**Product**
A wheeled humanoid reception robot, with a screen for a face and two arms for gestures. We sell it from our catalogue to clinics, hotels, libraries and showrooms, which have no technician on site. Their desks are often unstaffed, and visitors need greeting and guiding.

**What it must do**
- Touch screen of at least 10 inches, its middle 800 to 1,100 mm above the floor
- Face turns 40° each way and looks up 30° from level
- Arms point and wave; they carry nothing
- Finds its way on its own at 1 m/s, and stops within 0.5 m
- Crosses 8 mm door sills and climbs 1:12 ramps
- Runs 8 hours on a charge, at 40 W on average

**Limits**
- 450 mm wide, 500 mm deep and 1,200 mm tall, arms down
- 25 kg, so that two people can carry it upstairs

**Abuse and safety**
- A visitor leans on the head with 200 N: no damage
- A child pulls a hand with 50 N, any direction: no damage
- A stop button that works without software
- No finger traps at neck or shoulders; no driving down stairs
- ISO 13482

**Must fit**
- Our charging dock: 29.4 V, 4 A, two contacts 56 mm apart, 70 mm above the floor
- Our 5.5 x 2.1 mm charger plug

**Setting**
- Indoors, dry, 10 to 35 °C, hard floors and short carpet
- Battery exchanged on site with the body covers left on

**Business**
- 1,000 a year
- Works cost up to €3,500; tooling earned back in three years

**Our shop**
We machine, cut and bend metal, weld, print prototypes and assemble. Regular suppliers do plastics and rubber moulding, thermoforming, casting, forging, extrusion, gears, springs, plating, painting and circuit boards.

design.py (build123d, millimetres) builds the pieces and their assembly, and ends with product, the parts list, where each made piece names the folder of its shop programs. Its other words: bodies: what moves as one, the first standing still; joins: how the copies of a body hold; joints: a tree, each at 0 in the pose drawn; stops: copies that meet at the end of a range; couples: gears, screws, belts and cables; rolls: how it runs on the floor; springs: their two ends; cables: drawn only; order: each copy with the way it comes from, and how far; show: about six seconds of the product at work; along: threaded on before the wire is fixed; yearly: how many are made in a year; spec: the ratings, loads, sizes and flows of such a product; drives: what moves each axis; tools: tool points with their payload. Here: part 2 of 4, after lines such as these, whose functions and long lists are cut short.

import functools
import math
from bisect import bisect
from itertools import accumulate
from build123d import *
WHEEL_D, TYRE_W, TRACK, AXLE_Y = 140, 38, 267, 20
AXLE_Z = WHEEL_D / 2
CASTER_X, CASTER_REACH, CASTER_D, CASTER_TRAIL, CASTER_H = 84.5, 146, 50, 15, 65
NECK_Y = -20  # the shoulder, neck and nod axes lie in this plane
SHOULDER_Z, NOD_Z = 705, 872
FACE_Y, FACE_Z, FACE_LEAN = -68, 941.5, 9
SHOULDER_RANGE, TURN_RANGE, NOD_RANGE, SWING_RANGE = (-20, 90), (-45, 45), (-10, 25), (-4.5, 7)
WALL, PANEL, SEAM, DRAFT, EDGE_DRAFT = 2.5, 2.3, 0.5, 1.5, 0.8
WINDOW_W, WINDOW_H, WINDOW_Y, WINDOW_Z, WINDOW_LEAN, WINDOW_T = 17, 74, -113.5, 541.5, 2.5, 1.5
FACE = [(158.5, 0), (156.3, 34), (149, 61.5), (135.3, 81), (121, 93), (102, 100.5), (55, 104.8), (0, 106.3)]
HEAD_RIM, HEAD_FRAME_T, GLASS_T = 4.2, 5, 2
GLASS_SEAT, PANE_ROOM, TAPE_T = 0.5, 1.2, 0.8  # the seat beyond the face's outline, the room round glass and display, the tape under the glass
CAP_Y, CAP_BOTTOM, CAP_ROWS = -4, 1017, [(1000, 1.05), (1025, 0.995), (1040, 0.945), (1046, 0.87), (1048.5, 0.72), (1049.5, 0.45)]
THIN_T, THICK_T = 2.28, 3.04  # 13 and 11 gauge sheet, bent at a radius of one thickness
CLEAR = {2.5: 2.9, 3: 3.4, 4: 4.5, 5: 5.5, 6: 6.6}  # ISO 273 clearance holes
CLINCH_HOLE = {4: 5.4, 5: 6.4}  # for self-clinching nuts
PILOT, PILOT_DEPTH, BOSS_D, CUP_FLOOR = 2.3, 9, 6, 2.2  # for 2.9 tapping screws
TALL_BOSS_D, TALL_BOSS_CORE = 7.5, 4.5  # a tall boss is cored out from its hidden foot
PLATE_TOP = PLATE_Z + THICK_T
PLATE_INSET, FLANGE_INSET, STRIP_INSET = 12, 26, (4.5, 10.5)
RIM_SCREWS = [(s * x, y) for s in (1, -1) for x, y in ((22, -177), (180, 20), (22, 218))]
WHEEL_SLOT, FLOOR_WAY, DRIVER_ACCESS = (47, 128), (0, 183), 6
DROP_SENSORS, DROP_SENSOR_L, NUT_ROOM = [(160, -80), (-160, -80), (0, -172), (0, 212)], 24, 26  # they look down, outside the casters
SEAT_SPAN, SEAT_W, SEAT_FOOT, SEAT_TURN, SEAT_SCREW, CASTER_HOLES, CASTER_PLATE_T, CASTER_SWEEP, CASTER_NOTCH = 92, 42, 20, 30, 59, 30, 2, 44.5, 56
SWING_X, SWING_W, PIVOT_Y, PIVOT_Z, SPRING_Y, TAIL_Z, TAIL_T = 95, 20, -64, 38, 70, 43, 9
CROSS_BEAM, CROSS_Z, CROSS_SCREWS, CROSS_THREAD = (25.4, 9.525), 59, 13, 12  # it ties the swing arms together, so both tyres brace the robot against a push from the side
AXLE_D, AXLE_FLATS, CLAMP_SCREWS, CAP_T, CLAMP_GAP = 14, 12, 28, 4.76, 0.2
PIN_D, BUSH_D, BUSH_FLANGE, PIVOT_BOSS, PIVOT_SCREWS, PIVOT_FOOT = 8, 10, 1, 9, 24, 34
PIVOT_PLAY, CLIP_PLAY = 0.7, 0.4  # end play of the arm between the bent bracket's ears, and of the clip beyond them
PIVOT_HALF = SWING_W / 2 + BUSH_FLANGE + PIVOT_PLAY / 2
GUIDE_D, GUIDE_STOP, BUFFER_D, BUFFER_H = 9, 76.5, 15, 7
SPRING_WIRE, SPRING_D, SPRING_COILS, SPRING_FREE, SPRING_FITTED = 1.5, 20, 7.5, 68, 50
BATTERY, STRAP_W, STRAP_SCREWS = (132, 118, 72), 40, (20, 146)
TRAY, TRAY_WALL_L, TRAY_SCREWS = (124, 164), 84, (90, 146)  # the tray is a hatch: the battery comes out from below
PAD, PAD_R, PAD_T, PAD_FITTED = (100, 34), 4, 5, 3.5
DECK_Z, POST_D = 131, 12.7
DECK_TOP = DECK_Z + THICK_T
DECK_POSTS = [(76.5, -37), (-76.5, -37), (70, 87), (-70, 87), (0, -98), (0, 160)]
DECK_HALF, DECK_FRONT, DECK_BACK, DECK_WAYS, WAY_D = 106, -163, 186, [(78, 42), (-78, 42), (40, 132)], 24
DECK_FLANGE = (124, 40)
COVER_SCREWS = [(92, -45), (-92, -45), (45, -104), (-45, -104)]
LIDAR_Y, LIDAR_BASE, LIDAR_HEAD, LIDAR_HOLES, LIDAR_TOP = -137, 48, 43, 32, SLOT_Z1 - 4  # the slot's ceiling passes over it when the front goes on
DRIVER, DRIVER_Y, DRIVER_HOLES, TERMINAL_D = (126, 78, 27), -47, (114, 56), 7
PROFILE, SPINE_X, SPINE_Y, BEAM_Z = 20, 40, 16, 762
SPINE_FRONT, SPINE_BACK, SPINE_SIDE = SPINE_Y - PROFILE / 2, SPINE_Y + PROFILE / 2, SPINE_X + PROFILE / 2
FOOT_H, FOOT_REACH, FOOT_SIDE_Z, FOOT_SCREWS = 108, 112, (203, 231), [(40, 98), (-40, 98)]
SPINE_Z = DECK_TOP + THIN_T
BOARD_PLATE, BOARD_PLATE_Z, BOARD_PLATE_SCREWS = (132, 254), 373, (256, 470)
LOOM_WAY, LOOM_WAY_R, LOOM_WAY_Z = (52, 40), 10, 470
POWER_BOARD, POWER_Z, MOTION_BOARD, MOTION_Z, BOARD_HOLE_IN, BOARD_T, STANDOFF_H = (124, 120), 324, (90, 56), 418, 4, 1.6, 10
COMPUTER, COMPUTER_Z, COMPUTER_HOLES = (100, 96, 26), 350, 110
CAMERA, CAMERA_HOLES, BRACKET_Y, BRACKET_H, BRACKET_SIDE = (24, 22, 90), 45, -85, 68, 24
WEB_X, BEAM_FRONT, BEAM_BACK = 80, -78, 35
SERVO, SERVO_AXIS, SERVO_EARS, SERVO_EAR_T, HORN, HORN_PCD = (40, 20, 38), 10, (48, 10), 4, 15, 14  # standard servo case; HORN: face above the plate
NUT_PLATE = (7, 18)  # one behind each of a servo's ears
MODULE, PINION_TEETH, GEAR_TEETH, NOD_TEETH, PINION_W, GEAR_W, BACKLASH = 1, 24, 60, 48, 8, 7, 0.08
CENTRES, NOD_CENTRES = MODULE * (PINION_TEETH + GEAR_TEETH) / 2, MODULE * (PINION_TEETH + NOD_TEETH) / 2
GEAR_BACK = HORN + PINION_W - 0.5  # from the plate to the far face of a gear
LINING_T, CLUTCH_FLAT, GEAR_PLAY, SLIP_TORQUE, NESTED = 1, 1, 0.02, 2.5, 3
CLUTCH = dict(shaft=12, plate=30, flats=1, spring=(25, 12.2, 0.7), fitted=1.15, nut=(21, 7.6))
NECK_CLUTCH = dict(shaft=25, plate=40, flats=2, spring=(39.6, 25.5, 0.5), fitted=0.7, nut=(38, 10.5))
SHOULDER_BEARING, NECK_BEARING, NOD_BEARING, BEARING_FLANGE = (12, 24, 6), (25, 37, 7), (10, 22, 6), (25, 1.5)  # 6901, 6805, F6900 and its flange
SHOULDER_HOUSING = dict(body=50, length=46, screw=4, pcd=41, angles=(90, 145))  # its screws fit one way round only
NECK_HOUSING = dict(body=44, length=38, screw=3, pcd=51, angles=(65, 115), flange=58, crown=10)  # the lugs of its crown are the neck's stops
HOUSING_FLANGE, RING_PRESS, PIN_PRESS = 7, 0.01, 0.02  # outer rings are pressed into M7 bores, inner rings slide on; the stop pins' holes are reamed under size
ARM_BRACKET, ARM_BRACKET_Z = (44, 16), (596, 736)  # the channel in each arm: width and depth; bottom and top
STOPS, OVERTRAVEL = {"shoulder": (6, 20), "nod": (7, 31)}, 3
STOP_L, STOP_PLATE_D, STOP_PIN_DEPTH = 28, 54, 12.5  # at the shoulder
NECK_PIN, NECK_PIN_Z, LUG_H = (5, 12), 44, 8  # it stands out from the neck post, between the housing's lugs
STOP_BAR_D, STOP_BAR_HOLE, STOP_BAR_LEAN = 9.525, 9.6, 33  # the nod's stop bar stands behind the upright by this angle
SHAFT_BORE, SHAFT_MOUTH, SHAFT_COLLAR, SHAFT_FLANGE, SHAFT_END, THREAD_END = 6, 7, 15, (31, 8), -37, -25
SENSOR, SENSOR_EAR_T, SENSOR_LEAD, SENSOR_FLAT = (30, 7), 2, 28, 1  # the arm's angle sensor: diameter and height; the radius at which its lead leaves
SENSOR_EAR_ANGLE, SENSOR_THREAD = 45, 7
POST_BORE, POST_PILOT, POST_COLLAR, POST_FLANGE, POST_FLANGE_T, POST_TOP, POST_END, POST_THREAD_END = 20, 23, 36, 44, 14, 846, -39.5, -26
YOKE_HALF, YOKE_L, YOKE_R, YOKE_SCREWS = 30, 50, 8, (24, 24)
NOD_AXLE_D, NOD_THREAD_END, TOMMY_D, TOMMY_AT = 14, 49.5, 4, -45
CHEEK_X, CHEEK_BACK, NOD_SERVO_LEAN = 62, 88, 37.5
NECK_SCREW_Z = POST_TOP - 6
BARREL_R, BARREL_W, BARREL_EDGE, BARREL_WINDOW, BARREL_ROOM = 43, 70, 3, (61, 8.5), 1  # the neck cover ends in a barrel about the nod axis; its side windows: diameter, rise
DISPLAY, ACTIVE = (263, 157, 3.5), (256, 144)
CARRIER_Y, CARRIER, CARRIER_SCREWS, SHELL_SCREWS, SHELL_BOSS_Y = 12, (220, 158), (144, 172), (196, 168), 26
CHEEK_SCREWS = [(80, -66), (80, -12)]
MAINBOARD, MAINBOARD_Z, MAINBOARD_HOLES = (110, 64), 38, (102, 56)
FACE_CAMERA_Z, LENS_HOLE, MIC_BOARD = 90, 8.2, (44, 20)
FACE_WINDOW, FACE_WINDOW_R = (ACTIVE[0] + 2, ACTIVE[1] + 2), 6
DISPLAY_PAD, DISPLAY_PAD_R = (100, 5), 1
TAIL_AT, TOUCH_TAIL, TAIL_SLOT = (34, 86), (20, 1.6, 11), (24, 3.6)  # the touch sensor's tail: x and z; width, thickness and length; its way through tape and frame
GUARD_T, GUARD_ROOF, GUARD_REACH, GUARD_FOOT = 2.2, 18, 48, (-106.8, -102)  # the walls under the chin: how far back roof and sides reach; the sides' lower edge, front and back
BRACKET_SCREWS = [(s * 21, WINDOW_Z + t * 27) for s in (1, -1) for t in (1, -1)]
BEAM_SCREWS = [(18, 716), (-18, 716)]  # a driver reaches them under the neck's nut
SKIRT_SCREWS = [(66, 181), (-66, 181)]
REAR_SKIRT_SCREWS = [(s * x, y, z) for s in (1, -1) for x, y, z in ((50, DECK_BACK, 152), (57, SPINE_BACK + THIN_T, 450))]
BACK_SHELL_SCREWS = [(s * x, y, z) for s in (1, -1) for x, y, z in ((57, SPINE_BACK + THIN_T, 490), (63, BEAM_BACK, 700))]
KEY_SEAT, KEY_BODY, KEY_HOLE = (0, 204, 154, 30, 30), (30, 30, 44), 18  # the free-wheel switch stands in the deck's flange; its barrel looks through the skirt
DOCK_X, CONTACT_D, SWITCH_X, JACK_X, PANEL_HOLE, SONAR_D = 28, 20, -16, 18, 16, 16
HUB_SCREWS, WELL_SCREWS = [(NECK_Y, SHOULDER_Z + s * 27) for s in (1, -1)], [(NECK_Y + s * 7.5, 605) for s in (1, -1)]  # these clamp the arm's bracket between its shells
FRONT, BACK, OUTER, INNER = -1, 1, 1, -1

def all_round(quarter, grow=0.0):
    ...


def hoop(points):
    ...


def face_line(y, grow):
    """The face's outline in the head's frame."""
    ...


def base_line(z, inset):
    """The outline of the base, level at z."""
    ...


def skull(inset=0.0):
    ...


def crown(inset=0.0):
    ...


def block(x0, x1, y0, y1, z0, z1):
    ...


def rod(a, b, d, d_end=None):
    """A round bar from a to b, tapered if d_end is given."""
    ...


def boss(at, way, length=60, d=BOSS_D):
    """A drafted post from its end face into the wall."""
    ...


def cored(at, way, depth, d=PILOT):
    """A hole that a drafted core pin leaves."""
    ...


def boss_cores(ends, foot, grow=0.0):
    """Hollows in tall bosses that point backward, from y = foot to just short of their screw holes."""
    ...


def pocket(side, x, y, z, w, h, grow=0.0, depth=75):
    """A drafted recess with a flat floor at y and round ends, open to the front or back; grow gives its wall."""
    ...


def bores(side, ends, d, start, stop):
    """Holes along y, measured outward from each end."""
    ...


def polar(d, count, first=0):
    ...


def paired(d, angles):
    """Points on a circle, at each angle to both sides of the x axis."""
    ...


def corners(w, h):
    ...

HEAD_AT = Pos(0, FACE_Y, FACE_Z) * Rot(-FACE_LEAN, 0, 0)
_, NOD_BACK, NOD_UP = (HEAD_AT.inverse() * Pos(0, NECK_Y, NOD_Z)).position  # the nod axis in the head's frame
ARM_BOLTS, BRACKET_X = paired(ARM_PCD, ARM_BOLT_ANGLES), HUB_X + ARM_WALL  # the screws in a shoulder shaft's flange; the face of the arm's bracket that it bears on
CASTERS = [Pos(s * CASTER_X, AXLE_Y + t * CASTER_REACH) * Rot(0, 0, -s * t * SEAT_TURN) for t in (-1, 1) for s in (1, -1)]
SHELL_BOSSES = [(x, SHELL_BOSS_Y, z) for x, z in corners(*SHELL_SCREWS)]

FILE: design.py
def face_openings():
    with BuildSketch(mode=Mode.PRIVATE) as openings:
        RectangleRounded(*FACE_WINDOW, FACE_WINDOW_R)
        with Locations((0, FACE_CAMERA_Z)):
            Circle(LENS_HOLE / 2)
        with Locations(TAIL_AT):
            SlotOverall(*TAIL_SLOT)
    return openings.sketch


def chin_guard():
    """A roof and two sides that close round the neck's barrel, and keep fingers from the nod gears."""
    def wall(root, tip, reach):
        ends = [Wire.make_polygon([(x0, y, z0), (x1, y, z0), (x1, y, z1), (x0, y, z1)]) for y, (x0, x1, z0, z1) in ((HEAD_FRAME_T, root), (reach, tip))]
        return Solid.make_loft(ends, ruled=True)

    side, top = BARREL_W / 2 + BARREL_ROOM, -DISPLAY[1] / 2 - PANE_ROOM
    sides = [wall((s * side, s * (side + GUARD_T), GUARD_FOOT[0], top), (s * (side + 0.4), s * (side + GUARD_T - 0.4), GUARD_FOOT[1], top - 0.5), GUARD_REACH) for s in (1, -1)]
    return [*sides, wall((-side - 1, side + 1, top - 0.3 - GUARD_T, top - 0.3), (-side - 1, side + 1, top - 0.1 - GUARD_T, top - 0.5), GUARD_ROOF)]


def make_head_frame():
    """The white edge round the glass, and the bed of glass and display."""
    back = HEAD_FRAME_T
    with BuildPart() as frame:
        add(Solid.make_loft([face_line(y, HEAD_RIM - less) for y, less in ((0, 1.8), (0.6, 0.9), (2, 0.3), (back, 0))], ruled=True))
        add(Solid.make_loft([face_line(y, GLASS_SEAT) for y in (-1, GLASS_T + TAPE_T)], ruled=True), mode=Mode.SUBTRACT)
        add(Solid.extrude(Face(face_line(back, HEAD_RIM - WALL - 0.3), [face_line(back, HEAD_RIM - WALL - 1.9)]), (0, 2.8, 0)))  # lip inside the shell
        add([boss((x, CARRIER_Y, z), (0, -1, 0), CARRIER_Y - 4) for x, z in corners(*CARRIER_SCREWS)])
        add([boss(end, (0, -1, 0), SHELL_BOSS_Y - 4, TALL_BOSS_D) for end in SHELL_BOSSES])
        add(chin_guard())
        with BuildSketch(Plane.XZ.offset(-back)):  # ribs that locate the display
            with GridLocations(DISPLAY[0] + 2 * PANE_ROOM + 1.5, 0, 2, 1):
                Rectangle(1.5, 40)
            with GridLocations(108, DISPLAY[1] + 2 * PANE_ROOM + 1.5, 2, 2):
                Rectangle(24, 1.5)
        extrude(amount=-2.8)
        extrude(Plane.XZ * face_openings(), -back - 1, mode=Mode.SUBTRACT)
        add([cored((x, CARRIER_Y, z), (0, -1, 0), CARRIER_Y - 4.2) for x, z in corners(*CARRIER_SCREWS)], mode=Mode.SUBTRACT)
        add([cored(end, (0, -1, 0), PILOT_DEPTH) for end in SHELL_BOSSES] + boss_cores(SHELL_BOSSES, GLASS_T), mode=Mode.SUBTRACT)
    return frame.part


TAPE_EDGE = all_round(FACE, GLASS_SEAT - 0.3)


def make_glass_tape():
    """Black foam tape, sticky on both sides, that beds the glass; its y runs up the face."""
    with BuildPart() as tape:
        with BuildSketch():
            add(Face(hoop(TAPE_EDGE)))
            add(face_openings(), mode=Mode.SUBTRACT)
        extrude(amount=TAPE_T, dir=(0, 0, 1))
    return tape.part


def head_wells(grow=0.0):
    return [pocket(BACK, x, SHELL_BOSS_Y + CUP_FLOOR, z, 7, 7, grow, 60) for x, z in corners(*SHELL_SCREWS)]


def neck_notch():
    """It hugs the barrel of the neck cover."""
    with BuildPart() as notch:
        with BuildSketch(Plane((0, -5, NOD_UP - 36), x_dir=(1, 0, 0), z_dir=(0, -1, 0))):
            RectangleRounded(BARREL_W + 2 * BARREL_ROOM, 121, BARREL_EDGE + BARREL_ROOM)
        extrude(amount=-120)
    return notch.part


def microphone_way(grow=0.0):
    """Under the cap; the microphone board comes out through it."""
    ends = [Wire.make_rect(MIC_BOARD[0] + 6 + 2 * more, 24 + 2 * more, Plane((0, y, 108), x_dir=(1, 0, 0), z_dir=(0, 1, 0))) for y, more in ((48 - grow, grow), (98, grow + 0.9))]
    return Solid.make_loft(ends, ruled=True)


def make_head_shell():
    with BuildPart() as room:
        add(skull(WALL))
        add(head_wells(CUP_FLOOR), mode=Mode.SUBTRACT)
    with BuildPart() as shell:
        add(skull())
        add(block(-200, 200, HEAD_FRAME_T + 0.1, 120, -150, 150), mode=Mode.INTERSECT)
        add(room.part, mode=Mode.SUBTRACT)
        add([neck_notch(), *head_wells()], mode=Mode.SUBTRACT)
        add(bores(BACK, SHELL_BOSSES, CLEAR[3], -1, 4), mode=Mode.SUBTRACT)
        add([block(-30, 30, 80, 110, z, z + 2.5) for z in range(22, 51, 7)], mode=Mode.SUBTRACT)  # vents
        add(microphone_way(), mode=Mode.SUBTRACT)
    return shell.part


def make_microphone_cap():
    """The hump on top of the head; it stands in the robot's frame."""
    with BuildPart() as cap:
        add(crown())
        add(crown(PANEL), mode=Mode.SUBTRACT)
        add(HEAD_AT * skull(-0.05), mode=Mode.SUBTRACT)
        add(block(-80, 80, -80, 80, 990, CAP_BOTTOM), mode=Mode.SUBTRACT)  # blunts the edge at the back
        with Locations(*((x, CAP_Y + y, CAP_ROWS[-1][0]) for x, y in corners(30, 12))):  # sound ports
            Cylinder(0.75, 8, mode=Mode.SUBTRACT)
    return cap.part


# ================================================================ sheet metal
def folded(points, t):
    """The section of a sheet along its middle line, with square bends at an inside radius of one thickness."""
    points, sides = [Vector(p) for p in points], []
    for side in (t / 2, -t / 2):
        ways = [(b - a).normalized() for a, b in zip(points, points[1:])]
        lefts = [Vector(-w.Y, w.X) * side for w in ways]
        here, edges = points[0] + lefts[0], []
        for corner, w0, w1, l0, l1 in zip(points[1:], ways, ways[1:], lefts, lefts[1:]):
            start, end = corner - w0 * 1.5 * t + l0, corner + w1 * 1.5 * t + l1
            edges += [Edge.make_line(here, start), Edge.make_tangent_arc(start, w0, end)]
            here = end
        sides.append([*edges, Edge.make_line(here, points[-1] + lefts[-1])])
    a, b = sides
    return Face(Wire([*a, *b, Edge.make_line(a[0] @ 0, b[0] @ 0), Edge.make_line(a[-1] @ 1, b[-1] @ 1)]))


def holes(plane, spots, d, depth=10):
    """Round holes square to a plane, to depth on both sides of it. Tapped holes have the thread's major diameter."""
    add([rod(*(tuple(plane.from_local_coords((u, v, w))) for w in (-depth, depth)), d) for u, v in spots], mode=Mode.SUBTRACT)


def mirrored(right):
    """An outline that is alike on both sides of its second axis."""
    return [*right, *((-u, v) for u, v in right[::-1])]


SEAT_HOLES = [(s * SEAT_SCREW, 0) for s in (1, -1)]
SEAT_SCREWS = [tuple((at * Pos(*hole)).position)[:2] for at in CASTERS for hole in SEAT_HOLES]
STRAP_HOLES, TRAY_HOLES = ([(x, AXLE_Y + y) for x, y in corners(*screws)] for screws in (STRAP_SCREWS, TRAY_SCREWS))
TRAY_WALL = BATTERY[0] / 2 + 2 * THIN_T
CLAMP_HOLES = [(s * SWING_X, AXLE_Y + t * CLAMP_SCREWS / 2) for s in (1, -1) for t in (1, -1)]
PIVOT_HOLES = [(s * SWING_X, PIVOT_Y + t * PIVOT_SCREWS / 2) for s in (1, -1) for t in (1, -1)]
CROSS_HOLES = [(s * SWING_X, PIVOT_Y + t * CROSS_SCREWS / 2) for s in (1, -1) for t in (1, -1)]
GUIDES = [(s * SWING_X, SPRING_Y) for s in (1, -1)]
UPRIGHTS = [(s * SPINE_X, SPINE_Y) for s in (1, -1)]
LIDAR_SCREWS = [(x, LIDAR_Y + y) for x, y in corners(LIDAR_HOLES, LIDAR_HOLES)]
DRIVER_SCREWS = [(x, DRIVER_Y + y) for x, y in corners(*DRIVER_HOLES)]
DECK_NUTS, FLANGE_NUTS = COVER_SCREWS + DRIVER_SCREWS + FOOT_SCREWS, [(x, z) for x, y, z in REAR_SKIRT_SCREWS if y == DECK_BACK]
BEAM_NUTS = [(x, z) for x, y, z in BACK_SHELL_SCREWS if y == BEAM_BACK]


def make_chassis_plate():
    with BuildPart() as plate:
        with BuildSketch():
            add(Face(base_line(0, PLATE_INSET)))
            with Locations(*CASTERS):
                Circle(CASTER_SWEEP, mode=Mode.SUBTRACT)
            with Locations(*(at * Pos(0, math.copysign(CASTER_SWEEP, at.position.Y)) for at in CASTERS)):  # each hole opens to the edge; the caster's seat bridges it
                Rectangle(CASTER_NOTCH, CASTER_SWEEP, mode=Mode.SUBTRACT)
            with Locations((TRACK / 2, AXLE_Y), (-TRACK / 2, AXLE_Y)):
                RectangleRounded(*WHEEL_SLOT, 8, mode=Mode.SUBTRACT)
            with Locations((0, AXLE_Y)):  # the hatch passes the battery, the tray's walls and the strap
                for size in ((BATTERY[0] + 4, BATTERY[1] + 4), (2 * TRAY_WALL + 3, TRAY_WALL_L + 8), (STRAP_W + 3, TRAY[1] + 3)):
                    RectangleRounded(*size, 3, mode=Mode.SUBTRACT)
        extrude(amount=THICK_T, dir=(0, 0, 1))
        holes(Plane.XY, SEAT_SCREWS, CLINCH_HOLE[5])
        holes(Plane.XY, TRAY_HOLES, CLINCH_HOLE[4])
        holes(Plane.XY, LIDAR_SCREWS, DRIVER_ACCESS)
        holes(Plane.XY, RIM_SCREWS, CLEAR[3])
        holes(Plane.XY, PIVOT_HOLES, CLEAR[4])
        holes(Plane.XY, DECK_POSTS + GUIDES, CLEAR[5])
        holes(Plane.XY, DROP_SENSORS, PANEL_HOLE + 0.2)
        holes(Plane.XY, [FLOOR_WAY], WAY_D)  # for the floor light's lead
    return plate.part


def make_caster_seat():
    t, top = THIN_T, CASTER_H - PLATE_TOP + THIN_T / 2
    leg = SEAT_SPAN / 2 + t / 2
    with BuildPart() as seat:
        extrude(Plane.XZ * folded(mirrored([(leg + t / 2 + SEAT_FOOT, t / 2), (leg, t / 2), (leg, top)]), t), SEAT_W / 2, both=True)
        holes(Plane.XY, SEAT_HOLES, CLEAR[5])
        holes(Plane.XY.offset(top), corners(CASTER_HOLES, CASTER_HOLES), CLEAR[4])
    return seat.part


def make_pivot_bracket():
    t, height = THIN_T, PIVOT_Z - PLATE_TOP
    with BuildPart() as bracket:
        extrude(Plane.XZ * folded(mirrored([(PIVOT_HALF + t / 2, height + 9), (PIVOT_HALF + t / 2, t / 2)]), t), PIVOT_FOOT / 2, both=True)
        fillet(bracket.edges().filter_by(Axis.X).group_by(Axis.Z)[-1], 8)
        holes(Plane.XY, [(0, s * PIVOT_SCREWS / 2) for s in (1, -1)], CLINCH_HOLE[4])
        holes(Plane.YZ, [(0, height)], PIN_D, 20)
    return bracket.part


def make_axle_cap():
    with BuildPart() as cap:
        with BuildSketch():
            RectangleRounded(SWING_W, CLAMP_SCREWS + 18, 4)
        extrude(amount=CAP_T)
        holes(Plane.XY, [(0, s * CLAMP_SCREWS / 2) for s in (1, -1)], CLEAR[6])
    return cap.part


def make_battery_tray():
    t, wall = THIN_T, TRAY_WALL
    with BuildPart() as tray:
        extrude(Plane.XZ * folded(mirrored([(wall - t / 2, 20), (wall - t / 2, t / 2)]), t), TRAY_WALL_L / 2, both=True)
        with BuildSketch():
            RectangleRounded(*TRAY, 10)
        extrude(amount=t)
        holes(Plane.XY, corners(*STRAP_SCREWS) + corners(*TRAY_SCREWS), CLEAR[4])
    return tray.part


def make_battery_strap():
    t, leg, top = THIN_T, BATTERY[1] / 2 + 0.5 + THIN_T / 2, BATTERY[2] + PAD_FITTED + THIN_T / 2
    with BuildPart() as strap:
        extrude(Plane.YZ * folded(mirrored([(TRAY[1] / 2, t / 2), (leg, t / 2), (leg, top)]), t), STRAP_W / 2, both=True)
        holes(Plane.XY, corners(*STRAP_SCREWS), CLINCH_HOLE[4])
    return strap.part


def make_foam_pad():
    """Drawn as cut; it is squeezed to PAD_FITTED, by 30%."""
    with BuildPart() as pad:
        with BuildSketch():
            RectangleRounded(*PAD, PAD_R)
        extrude(amount=PAD_T)
    return pad.part


def make_display_pad():
    """It presses on the display's rim, where the head frame backs it; squeezed like the battery's pad."""
    with BuildPart() as pad:
        with BuildSketch():
            RectangleRounded(*DISPLAY_PAD, DISPLAY_PAD_R)
        extrude(amount=PAD_T)
    return pad.part


def make_deck():
    t, bend, half = THICK_T, DECK_BACK - 2 * THICK_T, DECK_FLANGE[0] / 2
    with BuildPart() as deck:
        with BuildSketch() as plan:
            Polygon(*mirrored([(30, DECK_FRONT), (DECK_HALF, -70), (DECK_HALF, 100), (half, bend - 12), (half, bend)]), align=None)
            fillet(plan.vertices().filter_by_position(Axis.Y, DECK_FRONT, bend - 1), 10)
        extrude(amount=t, dir=(0, 0, 1))
        extrude(Plane.YZ * folded([(bend - 2, t / 2), (DECK_BACK - t / 2, t / 2), (DECK_BACK - t / 2, DECK_FLANGE[1])], t), half, both=True)
        holes(Plane.XY, DECK_POSTS + UPRIGHTS, CLEAR[5])
        holes(Plane.XY, DECK_NUTS, CLINCH_HOLE[4])
        holes(Plane.XY, CLAMP_HOLES, DRIVER_ACCESS + 1)
        holes(Plane.XY, LIDAR_SCREWS, CLEAR[3])
        holes(Plane.XY, DECK_WAYS, WAY_D)
        holes(Plane.XZ.offset(-DECK_BACK), [(x, z - DECK_Z) for x, z in FLANGE_NUTS], CLINCH_HOLE[4])
        holes(Plane.XZ.offset(-DECK_BACK), [(KEY_SEAT[0], KEY_SEAT[2] - DECK_Z)], PANEL_HOLE + 0.2)
    return deck.part


def make_spine_foot():
    """Braces the uprights against the deck; its two tabs take the front skirt. It stands on z = 0."""
    t, side, front = THIN_T, SPINE_SIDE + THIN_T / 2, SPINE_FRONT + 2 * THIN_T
    tab_z = SKIRT_SCREWS[0][1] - DECK_TOP
    with BuildPart() as foot:
        extrude(Plane.XZ.offset(-SPINE_FRONT) * folded(mirrored([(side, FOOT_H), (side, t / 2)]), t), FOOT_REACH - SPINE_FRONT, dir=(0, 1, 0))
        with BuildSketch(Plane.YZ):
            Polygon((SPINE_BACK + 4, FOOT_H), (FOOT_REACH, 20), (FOOT_REACH, FOOT_H), align=None)
            Polygon((0, 2 * t), (front, 2 * t), (front, FOOT_H), (0, FOOT_H), align=None)
        extrude(amount=60, both=True, mode=Mode.SUBTRACT)
        for s in (1, -1):
            add(block(*sorted((s * (SPINE_SIDE - t - 1), s * 60)), 0, SPINE_BACK + 2, -1, 2 * t + 1), mode=Mode.SUBTRACT)  # room for the upright's corner
            tab = folded([(s * side, front + 2), (s * side, SPINE_FRONT + t / 2), (s * (SKIRT_SCREWS[0][0] + 8), SPINE_FRONT + t / 2)], t)
            extrude(Plane.XY.offset(tab_z) * tab, 12, both=True)
        holes(Plane.XY, UPRIGHTS, CLEAR[5], 4)
        holes(Plane.XY, FOOT_SCREWS, CLEAR[4])
        holes(Plane.YZ, [(SPINE_Y, z - DECK_TOP) for z in FOOT_SIDE_Z], CLEAR[5], 60)
        holes(Plane.XZ, [(x, tab_z) for x, _ in SKIRT_SCREWS], CLEAR[3], 20)
    return foot.part


def board_holes(size, z=0):
    return [(x, z + v) for x, v in corners(size[0] - 2 * BOARD_HOLE_IN, size[1] - 2 * BOARD_HOLE_IN)]


STANDOFFS = board_holes(POWER_BOARD, POWER_Z) + board_holes(MOTION_BOARD, MOTION_Z)
PLATE_SCREWS = [(x, z) for x, _ in UPRIGHTS for z in BOARD_PLATE_SCREWS]
BOARD_PLATE_NUTS = [(x, z) for x, y, z in REAR_SKIRT_SCREWS + BACK_SHELL_SCREWS if y == SPINE_BACK + THIN_T]
STANDOFF_D = 4.2


def make_board_plate():
    """Flat; its y is the height above the floor."""
    with BuildPart() as plate:
        with BuildSketch():
            with Locations((0, BOARD_PLATE_Z)):
                RectangleRounded(*BOARD_PLATE, 6)
            with Locations((0, LOOM_WAY_Z)):
                RectangleRounded(*LOOM_WAY, LOOM_WAY_R, mode=Mode.SUBTRACT)
        extrude(amount=THIN_T)
        holes(Plane.XY, PLATE_SCREWS, CLEAR[5])
        holes(Plane.XY, STANDOFFS, STANDOFF_D)
        holes(Plane.XY, BOARD_PLATE_NUTS, CLINCH_HOLE[4])
    return plate.part


def make_camera_bracket():
    """Level with the middle of the chest window at z = 0."""
    t, side = THIN_T, SPINE_SIDE + THIN_T / 2
    with BuildPart() as bracket:
        extrude(folded(mirrored([(side, SPINE_BACK), (side, BRACKET_Y + t / 2)]), t), BRACKET_H / 2, both=True)
        with BuildSketch(Plane.YZ):
            for s in (1, -1):
                Polygon((BRACKET_Y + 20, s * BRACKET_H / 2), (SPINE_BACK, s * BRACKET_H / 2), (SPINE_BACK, s * (BRACKET_SIDE / 2 + 9)), align=None)
        extrude(amount=60, both=True, mode=Mode.SUBTRACT)
        web = Plane.XZ.offset(-BRACKET_Y)
        holes(web, [(x, z - WINDOW_Z) for x, z in BRACKET_SCREWS] + [(0, s * CAMERA_HOLES / 2) for s in (1, -1)], CLEAR[3])
        holes(web, [(0, 0)], 16)
        holes(Plane.YZ, [(SPINE_Y, s * BRACKET_SIDE / 2) for s in (1, -1)], CLEAR[5], 60)
    return bracket.part


def place(origin, z_dir, x_dir=None):
    return Plane(origin, x_dir=x_dir, z_dir=z_dir).location


# Each drive has a frame on the inner face of its plate: z runs outward along the axis, x points up at a shoulder, and forward at the neck.
SHOULDERS = [place((s * WEB_X, NECK_Y, SHOULDER_Z), (s, 0, 0), (0, 0, 1)) for s in (1, -1)]
HOUSINGS = [frame * Rot(0, 0, -s * sum(SHOULDER_RANGE) / 2) for frame, s in zip(SHOULDERS, (1, -1))]  # x points to the stop pin, in the middle of the arm's swing
NECK = place((0, NECK_Y, BEAM_Z), (0, 0, 1), (0, -1, 0))
TO_SERVO = Vector(0, -math.sin(math.radians(NOD_SERVO_LEAN)), math.cos(math.radians(NOD_SERVO_LEAN)))
NOD = place((CHEEK_X, NOD_BACK, NOD_UP), (1, 0, 0), -TO_SERVO)  # in the head's frame
# A servo's frame lies on the same face: z along its output, x along its case.
NOD_SERVO = place(Vector(CHEEK_X, NOD_BACK, NOD_UP) + TO_SERVO * NOD_CENTRES, (-1, 0, 0), (0, 0, 1))
SERVOS = [*(place((s * WEB_X, NECK_Y, SHOULDER_Z - CENTRES), (-s, 0, 0), (0, -1, 0)) for s in (1, -1)), place((CENTRES, NECK_Y, BEAM_Z), (0, 0, -1), (0, -1, 0)), HEAD_AT * NOD_SERVO]
SERVO_MIDDLE = SERVO[0] / 2 - SERVO_AXIS
SERVO_HOLES = [(SERVO_MIDDLE + u, v) for u, v in corners(*SERVO_EARS)]


def servo_seat(at):
    """The servo slides by 0.3 in its window, which sets the mesh."""
    with BuildSketch(Plane(at)) as window:
        with Locations((SERVO_MIDDLE, 0)):
            RectangleRounded(SERVO[0] + 0.6, SERVO[1] + 0.6, 1.5)
    extrude(window.sketch, THICK_T + 1, both=True, mode=Mode.SUBTRACT)
    holes(Plane(at), SERVO_HOLES, CLEAR[3], THICK_T + 1)


def make_nut_plate():
    """It takes two screws, so it can't turn and needs no spanner."""
    with BuildPart() as plate:
        with BuildSketch():
            RectangleRounded(*NUT_PLATE, 2)
        extrude(amount=THICK_T)
        holes(Plane.XY, [(0, s * SERVO_EARS[1] / 2) for s in (1, -1)], 3)
    return plate.part


def housing_screws(housing):
    return paired(housing["pcd"], housing["angles"])


def stop_slot(at, kind, middle, span):
    """The round-ended slot of a stop that sweeps through span about the angle middle; its play makes up the last half degree."""
    d, radius = STOPS[kind]
    half = span / 2 + OVERTRAVEL - 0.5
    with BuildSketch(Plane(at)) as slot:
        SlotArc(Edge.make_circle(radius, start_angle=middle - half, end_angle=middle + half), d + 0.4)
    extrude(slot.sketch, THICK_T + 1, both=True, mode=Mode.SUBTRACT)


SHOULDER_SPAN, TURN_SPAN, NOD_SPAN = (last - first for first, last in (SHOULDER_RANGE, TURN_RANGE, NOD_RANGE))


def housing_seat(at, bearing, housing, screw_hole):
    holes(Plane(at), [(0, 0)], bearing[1] + 4.2, THICK_T + 1)
    holes(Plane(at), housing_screws(housing), screw_hole, THICK_T + 1)

def make_shoulder_beam():
    """Carries the neck on its top and a shoulder in each web; its flanges take the shells. It stands in the robot's frame."""
    t, top, rear_screw = THICK_T, BEAM_Z + THICK_T / 2, BACK_SHELL_SCREWS[1]
    front, back, half = BEAM_FRONT + 2.5 * t, BEAM_BACK - 2.5 * t, WEB_X - 1.5 * t
    with BuildPart() as beam:
        extrude(Plane.XZ.offset(-front) * folded(mirrored([(WEB_X + t / 2, SHOULDER_Z - CENTRES - 18), (WEB_X + t / 2, top)]), t), back - front, dir=(0, 1, 0))
        flanges = folded([(BEAM_FRONT + t / 2, BEAM_SCREWS[0][1] - 8), (BEAM_FRONT + t / 2, top), (BEAM_BACK - t / 2, top), (BEAM_BACK - t / 2, rear_screw[2] - 8)], t)
        extrude(Plane.YZ * flanges, half, both=True)
        with BuildSketch(Plane((0, BEAM_BACK, BEAM_Z - 72), x_dir=(1, 0, 0), z_dir=(0, 1, 0))):
            RectangleRounded(2 * SPINE_SIDE, 100, 8)
        extrude(amount=t + 1, both=True, mode=Mode.SUBTRACT)
        fillet(beam.edges().filter_by(Axis.X).group_by(Axis.Z)[0].filter_by(lambda e: e.length < 2 * t), 8)
        for at in SERVOS[:3]:
            servo_seat(at)
        for at in HOUSINGS:
            housing_seat(at, SHOULDER_BEARING, SHOULDER_HOUSING, CLINCH_HOLE[4])
        housing_seat(NECK, NECK_BEARING, NECK_HOUSING, 3)
        holes(Plane.XY.offset(BEAM_Z), UPRIGHTS, CLEAR[5])
        holes(Plane.XZ.offset(-BEAM_FRONT), BEAM_SCREWS, CLEAR[3])
        holes(Plane.XZ.offset(-BEAM_BACK), BEAM_NUTS, CLINCH_HOLE[4])
    return beam.part


def make_arm_bracket():
    """A channel that carries both shells of an arm; it stands on its web, with the shoulder axis along z and x up."""
    t, (width, depth), (bottom, top) = THICK_T, ARM_BRACKET, ARM_BRACKET_Z
    with BuildPart() as bracket:
        extrude(Plane.YZ.offset(bottom - SHOULDER_Z) * folded(mirrored([((width - t) / 2, depth), ((width - t) / 2, t / 2)]), t), top - bottom, dir=(1, 0, 0))
        holes(Plane.XY, [(0, 0)], SHOULDER_BEARING[0] + 0.2)
        holes(Plane.XY, ARM_BOLTS, 3)
        holes(Plane.XY, [(z - SHOULDER_Z, y - NECK_Y) for y, z in HUB_SCREWS + WELL_SCREWS], CLEAR[3])
    return bracket.part


def make_stop_plate():
    """It turns with the arm, beyond the clutch; the ends of its slot meet the pin in the housing."""
    with BuildPart() as plate:
        with BuildSketch():
            Circle(STOP_PLATE_D / 2)
        extrude(amount=THICK_T)
        holes(Plane.XY, [(0, 0)], SHAFT_COLLAR + 0.2)
        holes(Plane.XY, ARM_BOLTS, CLEAR[3])
        stop_slot(Location(), "shoulder", 0, SHOULDER_SPAN)
    return plate.part


STOP_BAR_AT = polar(2 * STOPS["nod"][1], 1, 90 - STOP_BAR_LEAN)[0]  # behind and above the nod axis
NOD_GEAR_AT = HEAD_AT * NOD * Pos(0, 0, GEAR_W - 2 * GEAR_BACK) * Rot(180, 0, 0)  # its hub points to the yoke


def make_neck_yoke():
    """The neck's fork, about the nod axis. Axle and stop bar pass through both ears; the left ear is a face of the nod's clutch."""
    t, base, top = THICK_T, POST_TOP - NOD_Z, STOP_BAR_AT[1] + YOKE_R
    with BuildPart() as yoke:
        extrude(Plane.XZ * folded(mirrored([(YOKE_HALF - t / 2, top), (YOKE_HALF - t / 2, base + t / 2)]), t), YOKE_L / 2, both=True)
        with BuildSketch(Plane.YZ) as ear:
            Polygon((-YOKE_L / 2, base), (YOKE_L / 2, base), (YOKE_L / 2, top), (0, top), (-YOKE_L / 2, 5), align=None)
            fillet(ear.vertices().filter_by_position(Axis.Y, 0, top), YOKE_R)
        extrude(amount=YOKE_HALF + 1, both=True, mode=Mode.INTERSECT)
        holes(Plane.XY.offset(base), [(0, 0)], POST_PILOT + 0.2, t + 1)
        holes(Plane.XY.offset(base), corners(*YOKE_SCREWS), CLEAR[4], t + 1)
        for s, d in ((1, CLUTCH["shaft"]), (-1, NOD_AXLE_D)):
            holes(Plane.YZ.offset(s * YOKE_HALF), [(0, 0)], d)
        holes(Plane.YZ, [STOP_BAR_AT], STOP_BAR_HOLE, YOKE_HALF + 1)
    return yoke.part


def cheek(s, top, outline):
    """A bracket from the head carrier back to a nod bearing and to the slot for the stop bar, in the head's frame."""
    t, base, low = THICK_T, CARRIER_Y + THIN_T, -CARRIER[1] / 2
    with BuildPart() as bracket:
        section = folded([(s * (CHEEK_SCREWS[0][0] + 8), base + t / 2), (s * (CHEEK_X + t / 2), base + t / 2), (s * (CHEEK_X + t / 2), CHEEK_BACK + 1)], t)
        extrude(Plane.XY.offset(low) * section, top - low, dir=(0, 0, 1))
        with BuildSketch(Plane.YZ) as side:
            Polygon((0, low), (NOD_BACK + 15, low), (CHEEK_BACK, NOD_UP + 12), (CHEEK_BACK, NOD_UP + 32), *outline, (0, top), align=None)
            fillet(side.vertices().filter_by_position(Axis.X, 1, 200), 8)
        extrude(amount=100, both=True, mode=Mode.INTERSECT)
        holes(Plane.YZ, [(NOD_BACK, NOD_UP)], NOD_BEARING[1] - RING_PRESS, 100)
        holes(Plane.XZ, [(s * x, z) for x, z in CHEEK_SCREWS], 3, 30)
        stop_slot(place((s * CHEEK_X, NOD_BACK, NOD_UP), (1, 0, 0), (0, 1, 0)), "nod", 90 - STOP_BAR_LEAN + FACE_LEAN + sum(NOD_RANGE) / 2, NOD_SPAN)
        if s > 0:
            servo_seat(NOD_SERVO)
    return bracket.part


def make_servo_cheek():
    return cheek(1, 9, [(54, 9)])


def make_plain_cheek():
    return cheek(-1, -2, [(44, -2)])


HEAD_STANDOFFS = [(x, MAINBOARD_Z + z) for x, z in corners(*MAINBOARD_HOLES)]


def make_head_carrier():
    """Flat; its y runs up the face."""
    with BuildPart() as carrier:
        with BuildSketch():
            RectangleRounded(*CARRIER, 10)
            with GridLocations(CARRIER_SCREWS[0], 0, 2, 1):
                RectangleRounded(16, CARRIER_SCREWS[1] + 14, 5)
            with Locations((0, -38)):
                RectangleRounded(96, 48, 10, mode=Mode.SUBTRACT)  # for the display's cable
        extrude(amount=THIN_T)
        holes(Plane.XY, corners(*CARRIER_SCREWS) + [(s * x, z) for s in (1, -1) for x, z in CHEEK_SCREWS], CLEAR[3])
        holes(Plane.XY, HEAD_STANDOFFS, STANDOFF_D)
    return carrier.part


# ================================================================ sawn, turned and milled pieces
SLOT = [(3.1, 10), (3.1, 8.2), (5.5, 8.2), (5.5, 6.9), (2.7, 3.6)]  # half a T-slot of the 20 x 20, slot 6 profile
PROFILE_LINE = [(u * c - v * s, u * s + v * c) for c, s in ((1, 0), (0, 1), (-1, 0), (0, -1)) for u, v in [(10, 9.2), (9.2, 10), *mirrored(SLOT)]]
PROFILE_CORE, END_THREAD, LOCATING_HOLE = 4.2, 15, 5.2
SIDE_HOLES = [*FOOT_SIDE_Z, *(WINDOW_Z + s * BRACKET_SIDE / 2 for s in (1, -1))]  # heights of the screws of foot and camera bracket
FACE_HOLES = [*(COMPUTER_Z + s * COMPUTER_HOLES / 2 for s in (1, -1)), *BOARD_PLATE_SCREWS]  # and of computer and board plate


def make_upright():
    """Each slot nut is set over a hole across the core; its screw's tip enters that hole, which sets the height of all that hangs on it."""
    length = BEAM_Z - SPINE_Z
    with BuildPart() as upright:
        with BuildSketch():
            Polygon(*PROFILE_LINE, align=None)
            Circle(PROFILE_CORE / 2, mode=Mode.SUBTRACT)
        extrude(amount=length)
        add([rod((0, 0, z), (0, 0, z + END_THREAD), 5) for z in (0, length - END_THREAD)], mode=Mode.SUBTRACT)
        holes(Plane.YZ, [(0, z - SPINE_Z) for z in SIDE_HOLES], LOCATING_HOLE)
        holes(Plane.XZ, [(0, z - SPINE_Z) for z in FACE_HOLES], LOCATING_HOLE)
    return upright.part


def turned(*steps):
    """A profile for the lathe from (diameter, z) corners; a third number is the chamfer of that corner."""
    points = []
    for k, (d, z, *broken) in enumerate(steps):
        here = Vector(d / 2, z)
        others = [Vector(other[0] / 2, other[1]) for other in (steps[k - 1], steps[(k + 1) % len(steps)])]
        points += [here + (other - here).normalized() * broken[0] for other in others] if broken else [here]
    return [(p.X, p.Y) for p in points]


def spun(profile):
    with BuildPart() as part:
        with BuildSketch(Plane.XZ):
            Polygon(*profile, align=None)
        revolve(axis=Axis.Z)
    return part.part


def tapped(origin, way, d, depth):
    """A blind tapped hole: the thread, and the drill's hole and point beyond it."""
    pitch = PITCH[d]
    core, end = d - pitch, depth + 3 * pitch
    add(place(origin, way) * spun([(0, 0), (d / 2, 0), (d / 2, depth), (core / 2, depth), (core / 2, end), (0, end + core / 2 * math.tan(math.radians(20)))]), mode=Mode.SUBTRACT)


PITCH, POST_THREAD = {2.5: 0.45, 3: 0.5, 4: 0.7, 5: 0.8, 6: 1, 12: 1, 25: 1.5}, 11
POST_L = DECK_Z - PLATE_TOP
DECK_POST = turned((0, 0), (POST_D, 0, 0.5), (POST_D, POST_L, 0.5), (0, POST_L))


def make_deck_post():
    with BuildPart() as post:
        add(spun(DECK_POST))
        tapped((0, 0, 0), (0, 0, 1), 5, POST_THREAD)
        tapped((0, 0, POST_L), (0, 0, -1), 5, POST_THREAD)
    return post.part


SPRING_Z = TAIL_Z + TAIL_T
GUIDE_STEP, GUIDE_HEAD = GUIDE_STOP - PLATE_TOP, SPRING_Z + SPRING_FITTED - PLATE_TOP
SPRING_GUIDE = turned((0, 0), (GUIDE_D, 0, 0.5), (GUIDE_D, GUIDE_STEP), (BUFFER_D, GUIDE_STEP, 0.3), (BUFFER_D, GUIDE_HEAD), (SPRING_D + 2, GUIDE_HEAD, 0.3), (SPRING_D + 2, GUIDE_HEAD + 4, 0.5), (0, GUIDE_HEAD + 4))


def make_spring_guide():
    """Its head seats the spring; a buffer under its step ends the wheel's upward travel, one on the plate the droop."""
    with BuildPart() as guide:
        add(spun(SPRING_GUIDE))
        tapped((0, 0, 0), (0, 0, 1), 5, POST_THREAD)
    return guide.part


def make_suspension_spring():
    with BuildPart() as spring:
        with BuildSketch():
            Circle(SPRING_D / 2)
            Circle(SPRING_D / 2 - SPRING_WIRE, mode=Mode.SUBTRACT)
        extrude(amount=SPRING_FITTED)
    return spring.part


PIN_GRIP, CLIP_GROOVE = 2 * (PIVOT_HALF + THIN_T) + CLIP_PLAY, (6, 0.8)  # groove for DIN 6799 - 6
# The pin is 0.04 tight under its head, in the bracket's outer ear, and runs free in the bushes.
PIVOT_PIN = turned((0, -2), (12, -2, 0.4), (12, 0), (PIN_D + 0.04, 0), (PIN_D + 0.04, THIN_T - 0.2), (PIN_D - 0.04, THIN_T), (PIN_D - 0.04, PIN_GRIP + 2.6, 0.5), (0, PIN_GRIP + 2.6))


def make_pivot_pin():
    with BuildPart() as pin:
        add(spun(PIVOT_PIN))
        add(spun(turned((CLIP_GROOVE[0], PIN_GRIP), (12, PIN_GRIP), (12, PIN_GRIP + CLIP_GROOVE[1]), (CLIP_GROOVE[0], PIN_GRIP + CLIP_GROOVE[1]))), mode=Mode.SUBTRACT)
    return pin.part


CLAMP_TOP, CLAMP_THREAD = AXLE_Z + AXLE_FLATS / 2 - CLAMP_GAP, 14
TAIL_SLOT_AT, TAIL_WAY = SPRING_Y + 1, (13.5, 10.5)  # the guide's way through the tail
CROSS_FRONT, CROSS_BACK, CROSS_LEDGE = PIVOT_Y - CROSS_BEAM[0] / 2, PIVOT_Y + CROSS_BEAM[0] / 2, 3


def swing_arm_side():
    foot, ledge = PIVOT_Z - PIVOT_BOSS, CROSS_Z + CROSS_LEDGE
    with BuildSketch() as side:
        Polygon((CROSS_FRONT, PIVOT_Z), (PIVOT_Y - 4, foot), (PIVOT_Y + 4, foot), (PIVOT_Y + 26, TAIL_Z), (SPRING_Y + 12, TAIL_Z), (SPRING_Y + 12, SPRING_Z), (AXLE_Y + 32, SPRING_Z),
                (AXLE_Y + 25, CLAMP_TOP), (AXLE_Y - 25, CLAMP_TOP), (CROSS_BACK + 8, ledge), (CROSS_FRONT, ledge), align=None)
        ends = side.vertices().group_by(Axis.X)
        fillet(side.vertices().filter_by_position(Axis.X, CROSS_FRONT + 1, SPRING_Y), 6)
        fillet([ends[0].sort_by(Axis.Y)[0], *ends[-1]], 2)
    return side.sketch


def make_swing_arm():
    """Its y and z are the robot's. The cross beam lies in a rebate above the pivot."""
    with BuildPart() as arm_bar:
        extrude(Plane.YZ * swing_arm_side(), SWING_W / 2, both=True)
        add(block(-SWING_W, SWING_W, AXLE_Y - AXLE_D / 2 - 0.05, AXLE_Y + AXLE_D / 2 + 0.05, AXLE_Z - AXLE_FLATS / 2, 100), mode=Mode.SUBTRACT)
        add(block(-SWING_W, SWING_W, CROSS_FRONT - 1, CROSS_BACK + 0.1, CROSS_Z, 100), mode=Mode.SUBTRACT)
        holes(Plane.YZ, [(PIVOT_Y, PIVOT_Z)], BUSH_D, SWING_W)
        with BuildSketch(Plane((0, TAIL_SLOT_AT, TAIL_Z))):
            SlotOverall(*TAIL_WAY, rotation=90)
        extrude(amount=TAIL_T, mode=Mode.SUBTRACT)
        for s in (1, -1):
            tapped((0, AXLE_Y + s * CLAMP_SCREWS / 2, CLAMP_TOP), (0, 0, -1), 6, CLAMP_THREAD)
            tapped((0, PIVOT_Y + s * CROSS_SCREWS / 2, CROSS_Z), (0, 0, -1), 5, CROSS_THREAD)
    return arm_bar.part


CROSS_L = 2 * SWING_X + SWING_W


def make_cross_beam():
    """Flat bar; a tyre's whole load twists it by 0.3 degrees."""
    with BuildPart() as beam:
        Box(CROSS_L, *CROSS_BEAM, align=(Align.CENTER, Align.CENTER, Align.MIN))
        holes(Plane.XY, corners(2 * SWING_X, CROSS_SCREWS), CLEAR[5], CROSS_BEAM[1] + 1)
    return beam.part


def housing_profile(bearing, housing):
    """A bearing seat in each end, a pilot that enters the plate, a flange if the body is slender, and a crown that the bearing passes."""
    seat, pilot, bore, width, length, top = bearing[1] - RING_PRESS, bearing[1] + 4, bearing[1] - 2.5, bearing[2], housing["length"], THICK_T + HOUSING_FLANGE
    body, end, mouth = housing["body"], length + housing.get("crown", 0), bearing[1] + 1
    foot = [(housing["flange"], THICK_T, 0.3), (housing["flange"], top, 0.3), (body, top)] if "flange" in housing else [(body, THICK_T, 0.3)]
    head = [(mouth, end, 0.4), (mouth, length + 0.5), (seat, length - 0.4)] if "crown" in housing else [(seat, end, 0.4)]
    return turned((seat, 0, 0.4), (pilot, 0, 0.4), (pilot, THICK_T), *foot, (body, end, 0.5), *head, (seat, length - width), (bore, length - width), (bore, width), (seat, width))


SENSOR_SCREWS = paired(SHOULDER_HOUSING["pcd"], [SENSOR_EAR_ANGLE])


def make_shoulder_housing():
    """Its outer face carries the arm's stop pin and angle sensor."""
    (d, radius), length = STOPS["shoulder"], SHOULDER_HOUSING["length"]
    bore, core = d - PIN_PRESS, d - 0.2
    with BuildPart() as housing:
        add(spun(housing_profile(SHOULDER_BEARING, SHOULDER_HOUSING)))
        holes(Plane.XY, housing_screws(SHOULDER_HOUSING), CLEAR[4], length + 1)
        seat = [(0, 0), (bore / 2, 0), (bore / 2, STOP_PIN_DEPTH), (core / 2, STOP_PIN_DEPTH), (core / 2, STOP_PIN_DEPTH + 1), (0, STOP_PIN_DEPTH + 1 + core / 2 * math.tan(math.radians(20)))]
        add(place((radius, 0, length), (0, 0, -1)) * spun(seat), mode=Mode.SUBTRACT)
        for x, y in SENSOR_SCREWS:
            tapped((x, y, length), (0, 0, -1), 3, SENSOR_THREAD)
    return housing.part


LUG_ANGLE, CROWN_TOP = TURN_SPAN / 2 + OVERTRAVEL, NECK_HOUSING["length"] + NECK_HOUSING["crown"]


def make_neck_housing():
    """The stop pin swings between the two lugs of its crown; they are alike, so it fits either way round."""
    apex = NECK_PIN[0] / 2 / math.sin(math.radians(LUG_ANGLE))  # the pin meets a lug along its length
    with BuildPart() as housing:
        add(spun(housing_profile(NECK_BEARING, NECK_HOUSING)))
        holes(Plane.XY, housing_screws(NECK_HOUSING), CLEAR[3], 12)
        with BuildSketch(Plane.XY.offset(CROWN_TOP)):
            with PolarLocations(apex, 2):
                Polygon((0, 0), *paired(2 * NECK_HOUSING["body"], [180 - LUG_ANGLE]), align=None)
        extrude(amount=-LUG_H, mode=Mode.SUBTRACT)
    return housing.part


FLANGE_FACE, SHAFT_D = BRACKET_X - WEB_X, SHOULDER_BEARING[0] - GEAR_PLAY
FLANGE_BACK, SHAFT_TIP, MOUTH_DEPTH = FLANGE_FACE - SHAFT_FLANGE[1], FLANGE_FACE + 3, (SHAFT_MOUTH - SHAFT_BORE) / 2 / math.tan(math.radians(30))
LINING_AT = -GEAR_BACK - LINING_T
FLAT_END, SENSOR_FLAT_END = LINING_AT + LINING_T / 2, SHOULDER_HOUSING["length"] + SENSOR[1] + 1
SHOULDER_SHAFT = turned((SHAFT_BORE, SHAFT_END + MOUTH_DEPTH), (SHAFT_MOUTH, SHAFT_END), (SHAFT_D, SHAFT_END, 0.7), (SHAFT_D, SHOULDER_HOUSING["length"]),
                        (SHAFT_COLLAR, SHOULDER_HOUSING["length"], 0.3), (SHAFT_COLLAR, FLANGE_BACK), (SHAFT_FLANGE[0], FLANGE_BACK, 0.3), (SHAFT_FLANGE[0], FLANGE_FACE, 0.5),
                        (SHOULDER_BEARING[0], FLANGE_FACE), (SHOULDER_BEARING[0], SHAFT_TIP, 0.5), (SHAFT_MOUTH, SHAFT_TIP), (SHAFT_BORE, SHAFT_TIP - MOUTH_DEPTH))


def make_shoulder_shaft():
    """Slides through sensor, bearings and gear, so the arm comes off with one nut. Its end is threaded M12 x 1; one flat drives the clutch plate, one the sensor."""
    with BuildPart() as shaft:
        add(spun(SHOULDER_SHAFT))
        holes(Plane.XY.offset(FLANGE_FACE), ARM_BOLTS, CLEAR[3], SHAFT_FLANGE[1] + 1)
        add(block(SHOULDER_BEARING[0] / 2 - CLUTCH_FLAT, SHAFT_D, -SHAFT_D, SHAFT_D, SHAFT_END, FLAT_END), mode=Mode.SUBTRACT)
        add(block(SHAFT_COLLAR / 2 - SENSOR_FLAT, SHAFT_D, -SHAFT_D, SHAFT_D, 0, SENSOR_FLAT_END), mode=Mode.SUBTRACT)
    return shaft.part


SPACERS, SPACER_NOSE = {"shoulder": (12.2, 15.5, 20.637), "neck": (25.2, 28.5, 31.75)}, 1.5  # bore, nose and outside; the length of each nose


def spacer_profile(kind, bearing, housing):
    """Between two inner rings. The housing's bore centres it, and its mouths lead the shaft in."""
    (bore, nose, outside), length = SPACERS[kind], housing["length"] - 2 * bearing[2]
    foot = [(bore, 0, 0.7), (nose, 0), (nose, SPACER_NOSE), (outside, SPACER_NOSE, 0.5)]
    return turned(*foot, *((d, length - z, *broken) for d, z, *broken in foot[::-1]))


BEARING_SPACER, NECK_SPACER = spacer_profile("shoulder", SHOULDER_BEARING, SHOULDER_HOUSING), spacer_profile("neck", NECK_BEARING, NECK_HOUSING)


def make_bearing_spacer():
    """Carries the clutch's force from one inner ring to the other, past the balls."""
    return spun(BEARING_SPACER)


def make_neck_spacer():
    return spun(NECK_SPACER)


def flatted_eye(d, flat, count=1):
    with BuildSketch(mode=Mode.PRIVATE) as eye:
        Circle(d / 2)
        with PolarLocations(d / 2 - flat, count):
            Rectangle(d, d, align=(Align.MIN, Align.CENTER), mode=Mode.SUBTRACT)
    return eye.sketch


def clutch_plate(clutch):
    with BuildPart() as plate:
        with BuildSketch():
            Circle(clutch["plate"] / 2)
            add(flatted_eye(clutch["shaft"] + 0.3, CLUTCH_FLAT, clutch["flats"]), mode=Mode.SUBTRACT)
        extrude(amount=THIN_T)
    return plate.part


def make_clutch_plate():
    return clutch_plate(CLUTCH)


def make_neck_clutch_plate():
    return clutch_plate(NECK_CLUTCH)


POST_FACE, COVER_THREAD, YOKE_THREAD, POST_SEAT = POST_TOP - BEAM_Z, 7, 10.5, NECK_BEARING[0] - GEAR_PLAY
POST_TIP, POST_NECK, COLLAR_AT = POST_FACE + 2.5, NECK_BEARING[0] + 3.5, NECK_HOUSING["length"] + 1.5
NECK_POST = turned((POST_BORE, POST_END, 0.5), (POST_SEAT, POST_END, 1), (POST_SEAT, NECK_HOUSING["length"]), (POST_NECK, NECK_HOUSING["length"], 0.3), (POST_NECK, COLLAR_AT),
                   (POST_COLLAR, COLLAR_AT, 0.3), (POST_COLLAR, POST_FACE - POST_FLANGE_T), (POST_FLANGE, POST_FACE - POST_FLANGE_T, 0.3), (POST_FLANGE, POST_FACE, 0.3),
                   (POST_PILOT, POST_FACE), (POST_PILOT, POST_TIP, 0.4), (POST_BORE, POST_TIP, 0.5))


def make_neck_post():
    """It slides through both bearings and the gear. Its end is threaded M25 x 1.5, with two flats for the clutch plate;
    the nut's springs clamp gear, inner rings and spacer against its shoulder, whatever their lengths add up to."""
    flat = NECK_CLUTCH["shaft"] / 2 - CLUTCH_FLAT
    with BuildPart() as post:
        add(spun(NECK_POST))
        for x, y in corners(*YOKE_SCREWS):
            tapped((x, y, POST_FACE), (0, 0, -1), 4, YOKE_THREAD)
        for s in (1, -1):
            tapped((s * POST_FLANGE / 2, 0, NECK_SCREW_Z - BEAM_Z), (-s, 0, 0), 3, COVER_THREAD)
            add(block(*sorted((s * flat, s * POST_SEAT)), -POST_SEAT, POST_SEAT, POST_END, FLAT_END), mode=Mode.SUBTRACT)
        add(rod((0, 0, NECK_PIN_Z), (-POST_COLLAR, 0, NECK_PIN_Z), NECK_PIN[0] - PIN_PRESS), mode=Mode.SUBTRACT)
    return post.part


# Axle and stop bar lie along z, with their middles at the origin.
JOURNAL_D, JOURNAL_AT, AXLE_HALF = NOD_BEARING[0] - GEAR_PLAY, CHEEK_X - BEARING_FLANGE[1] - 0.1, CHEEK_X + 5
AXLE_SHOULDER, NOD_PLATE_AT = YOKE_HALF - THICK_T, CHEEK_X - GEAR_BACK + GEAR_W
NOD_FLAT_END = NOD_PLATE_AT - LINING_T / 2
NOD_AXLE = turned((0, -AXLE_HALF), (JOURNAL_D, -AXLE_HALF, 0.5), (JOURNAL_D, -JOURNAL_AT), (NOD_AXLE_D - 0.03, -JOURNAL_AT, 0.3), (NOD_AXLE_D - 0.03, AXLE_SHOULDER, 0.2), (SHAFT_D, AXLE_SHOULDER),
                  (SHAFT_D, JOURNAL_AT, 0.4), (JOURNAL_D, JOURNAL_AT), (JOURNAL_D, AXLE_HALF, 0.5), (0, AXLE_HALF))
STOP_BAR_END = [(0, AXLE_HALF), (STOPS["nod"][0], AXLE_HALF, 0.5), (STOPS["nod"][0], CHEEK_X - 0.2), (STOP_BAR_D, CHEEK_X - 0.2, 0.4)]
STOP_BAR = turned(*STOP_BAR_END, *((d, -z, *broken) for d, z, *broken in STOP_BAR_END[::-1]))


def make_nod_axle():
    """It slides through the yoke up to its shoulder. Beyond the gear it is threaded M12 x 1, with a flat for the clutch plate; a bar in the cross hole holds it while the nut is set."""
    with BuildPart() as axle:
        add(spun(NOD_AXLE))
        add(block(CLUTCH["shaft"] / 2 - CLUTCH_FLAT, SHAFT_D, -SHAFT_D, SHAFT_D, NOD_FLAT_END, AXLE_HALF), mode=Mode.SUBTRACT)
        holes(Plane.YZ, [(0, TOMMY_AT)], TOMMY_D)
    return axle.part


def make_stop_bar():
    """It takes a lean on the head from both cheeks straight into the yoke; its shoulders are shut in between the cheeks."""
    return spun(STOP_BAR)


CONTACT_H, CONTACT_STUD, CONTACT_RELIEF = 9, 10, 1.6
DOCK_CONTACT = turned((0, -CONTACT_STUD), (4, -CONTACT_STUD, 0.5), (4, -CONTACT_RELIEF), (3, -CONTACT_RELIEF), (3, 0), (CONTACT_D, 0), (CONTACT_D, CONTACT_H, 1.5), (0, CONTACT_H))


def make_dock_contact():
    return spun(DOCK_CONTACT)


# ================================================================ spur gears, 20 degrees
def teeth(count):
    pitch, base = MODULE * count / 2, MODULE * count / 2 * math.cos(math.radians(20))
    root, tip = pitch - 1.25 * MODULE, pitch + MODULE

    def flank(r):
        involute = lambda radius: math.tan(angle := math.acos(min(base / radius, 1))) - angle
        return (math.pi * MODULE / 2 - BACKLASH) / 2 / pitch + involute(pitch) - involute(r)

    spot = lambda r, turn: (r * math.cos(turn), r * math.sin(turn))
    edges = []
    for k in range(count):
        middle, step = 2 * math.pi * k / count, 2 * math.pi / count
        up, down = ([spot(r, middle + way * flank(r)) for r in (root, pitch, tip)] for way in (-1, 1))
        edges += [Edge.make_three_point_arc(*up), Edge.make_line(up[2], down[2]), Edge.make_three_point_arc(*down[::-1]), Edge.make_line(down[0], spot(root, middle + step - flank(root)))]
    return Face(Wire(edges))


def gear_blank(count, bore, hub, nose=None):
    """The wheel and its hub; a nose bears on the inner ring of the bearing, a plain hub on the lining at the yoke."""
    face, outside, ear = GEAR_W - GEAR_BACK, MODULE * (count + 2), GEAR_W - 2 * GEAR_BACK + CHEEK_X - YOKE_HALF - LINING_T
    end = [(hub, -1.5, 0.3), (nose, -1.5), (nose, 0), (bore, 0, 0.3)] if nose else [(hub, ear, 0.5), (bore, ear, 0.3)]
    return turned((bore, -GEAR_BACK, 0.3), (outside, -GEAR_BACK), (outside, face), (hub, face), *end)


HARD_COAT = 0.03  # the neck gear slips on an aluminium post, so it is hard anodised; the coat closes its bore to size
GEARS = {"shoulder": (GEAR_TEETH, SHOULDER_BEARING[0], 24, 15.5), "neck": (GEAR_TEETH, NECK_BEARING[0] + HARD_COAT, 36, POST_NECK),
         "nod": (NOD_TEETH, CLUTCH["shaft"], CLUTCH["plate"] + 1, None)}  # teeth, bore, hub, nose


def gear(kind):
    count, bore, hub, nose = GEARS[kind]
    with BuildPart() as wheel:
        extrude(Plane.XY.offset(-GEAR_BACK) * teeth(count), GEAR_BACK, dir=(0, 0, 1))
        add(spun([(r + 0.1 * (r > count * MODULE / 2), z) for r, z in gear_blank(count, bore, hub, nose)]), mode=Mode.INTERSECT)
    return wheel.part


def make_shoulder_gear():
    return gear("shoulder")


def make_neck_gear():
    return gear("neck")


def make_nod_gear():
    return gear("nod")


PINION_BORE = 6


def make_pinion():
    with BuildPart() as pinion:
        extrude(teeth(PINION_TEETH), PINION_W, dir=(0, 0, 1))
        holes(Plane.XY, [(0, 0)], PINION_BORE)
        holes(Plane.XY, polar(HORN_PCD, 4), CLEAR[2.5])
    return pinion.part


# ================================================================ circuit boards, bare
def bare_board(size, radius, spots):
    with BuildPart() as board:
        with BuildSketch():
            RectangleRounded(*size, radius)
        extrude(amount=BOARD_T)
        holes(Plane.XY, spots, 3.2)
    return board.part
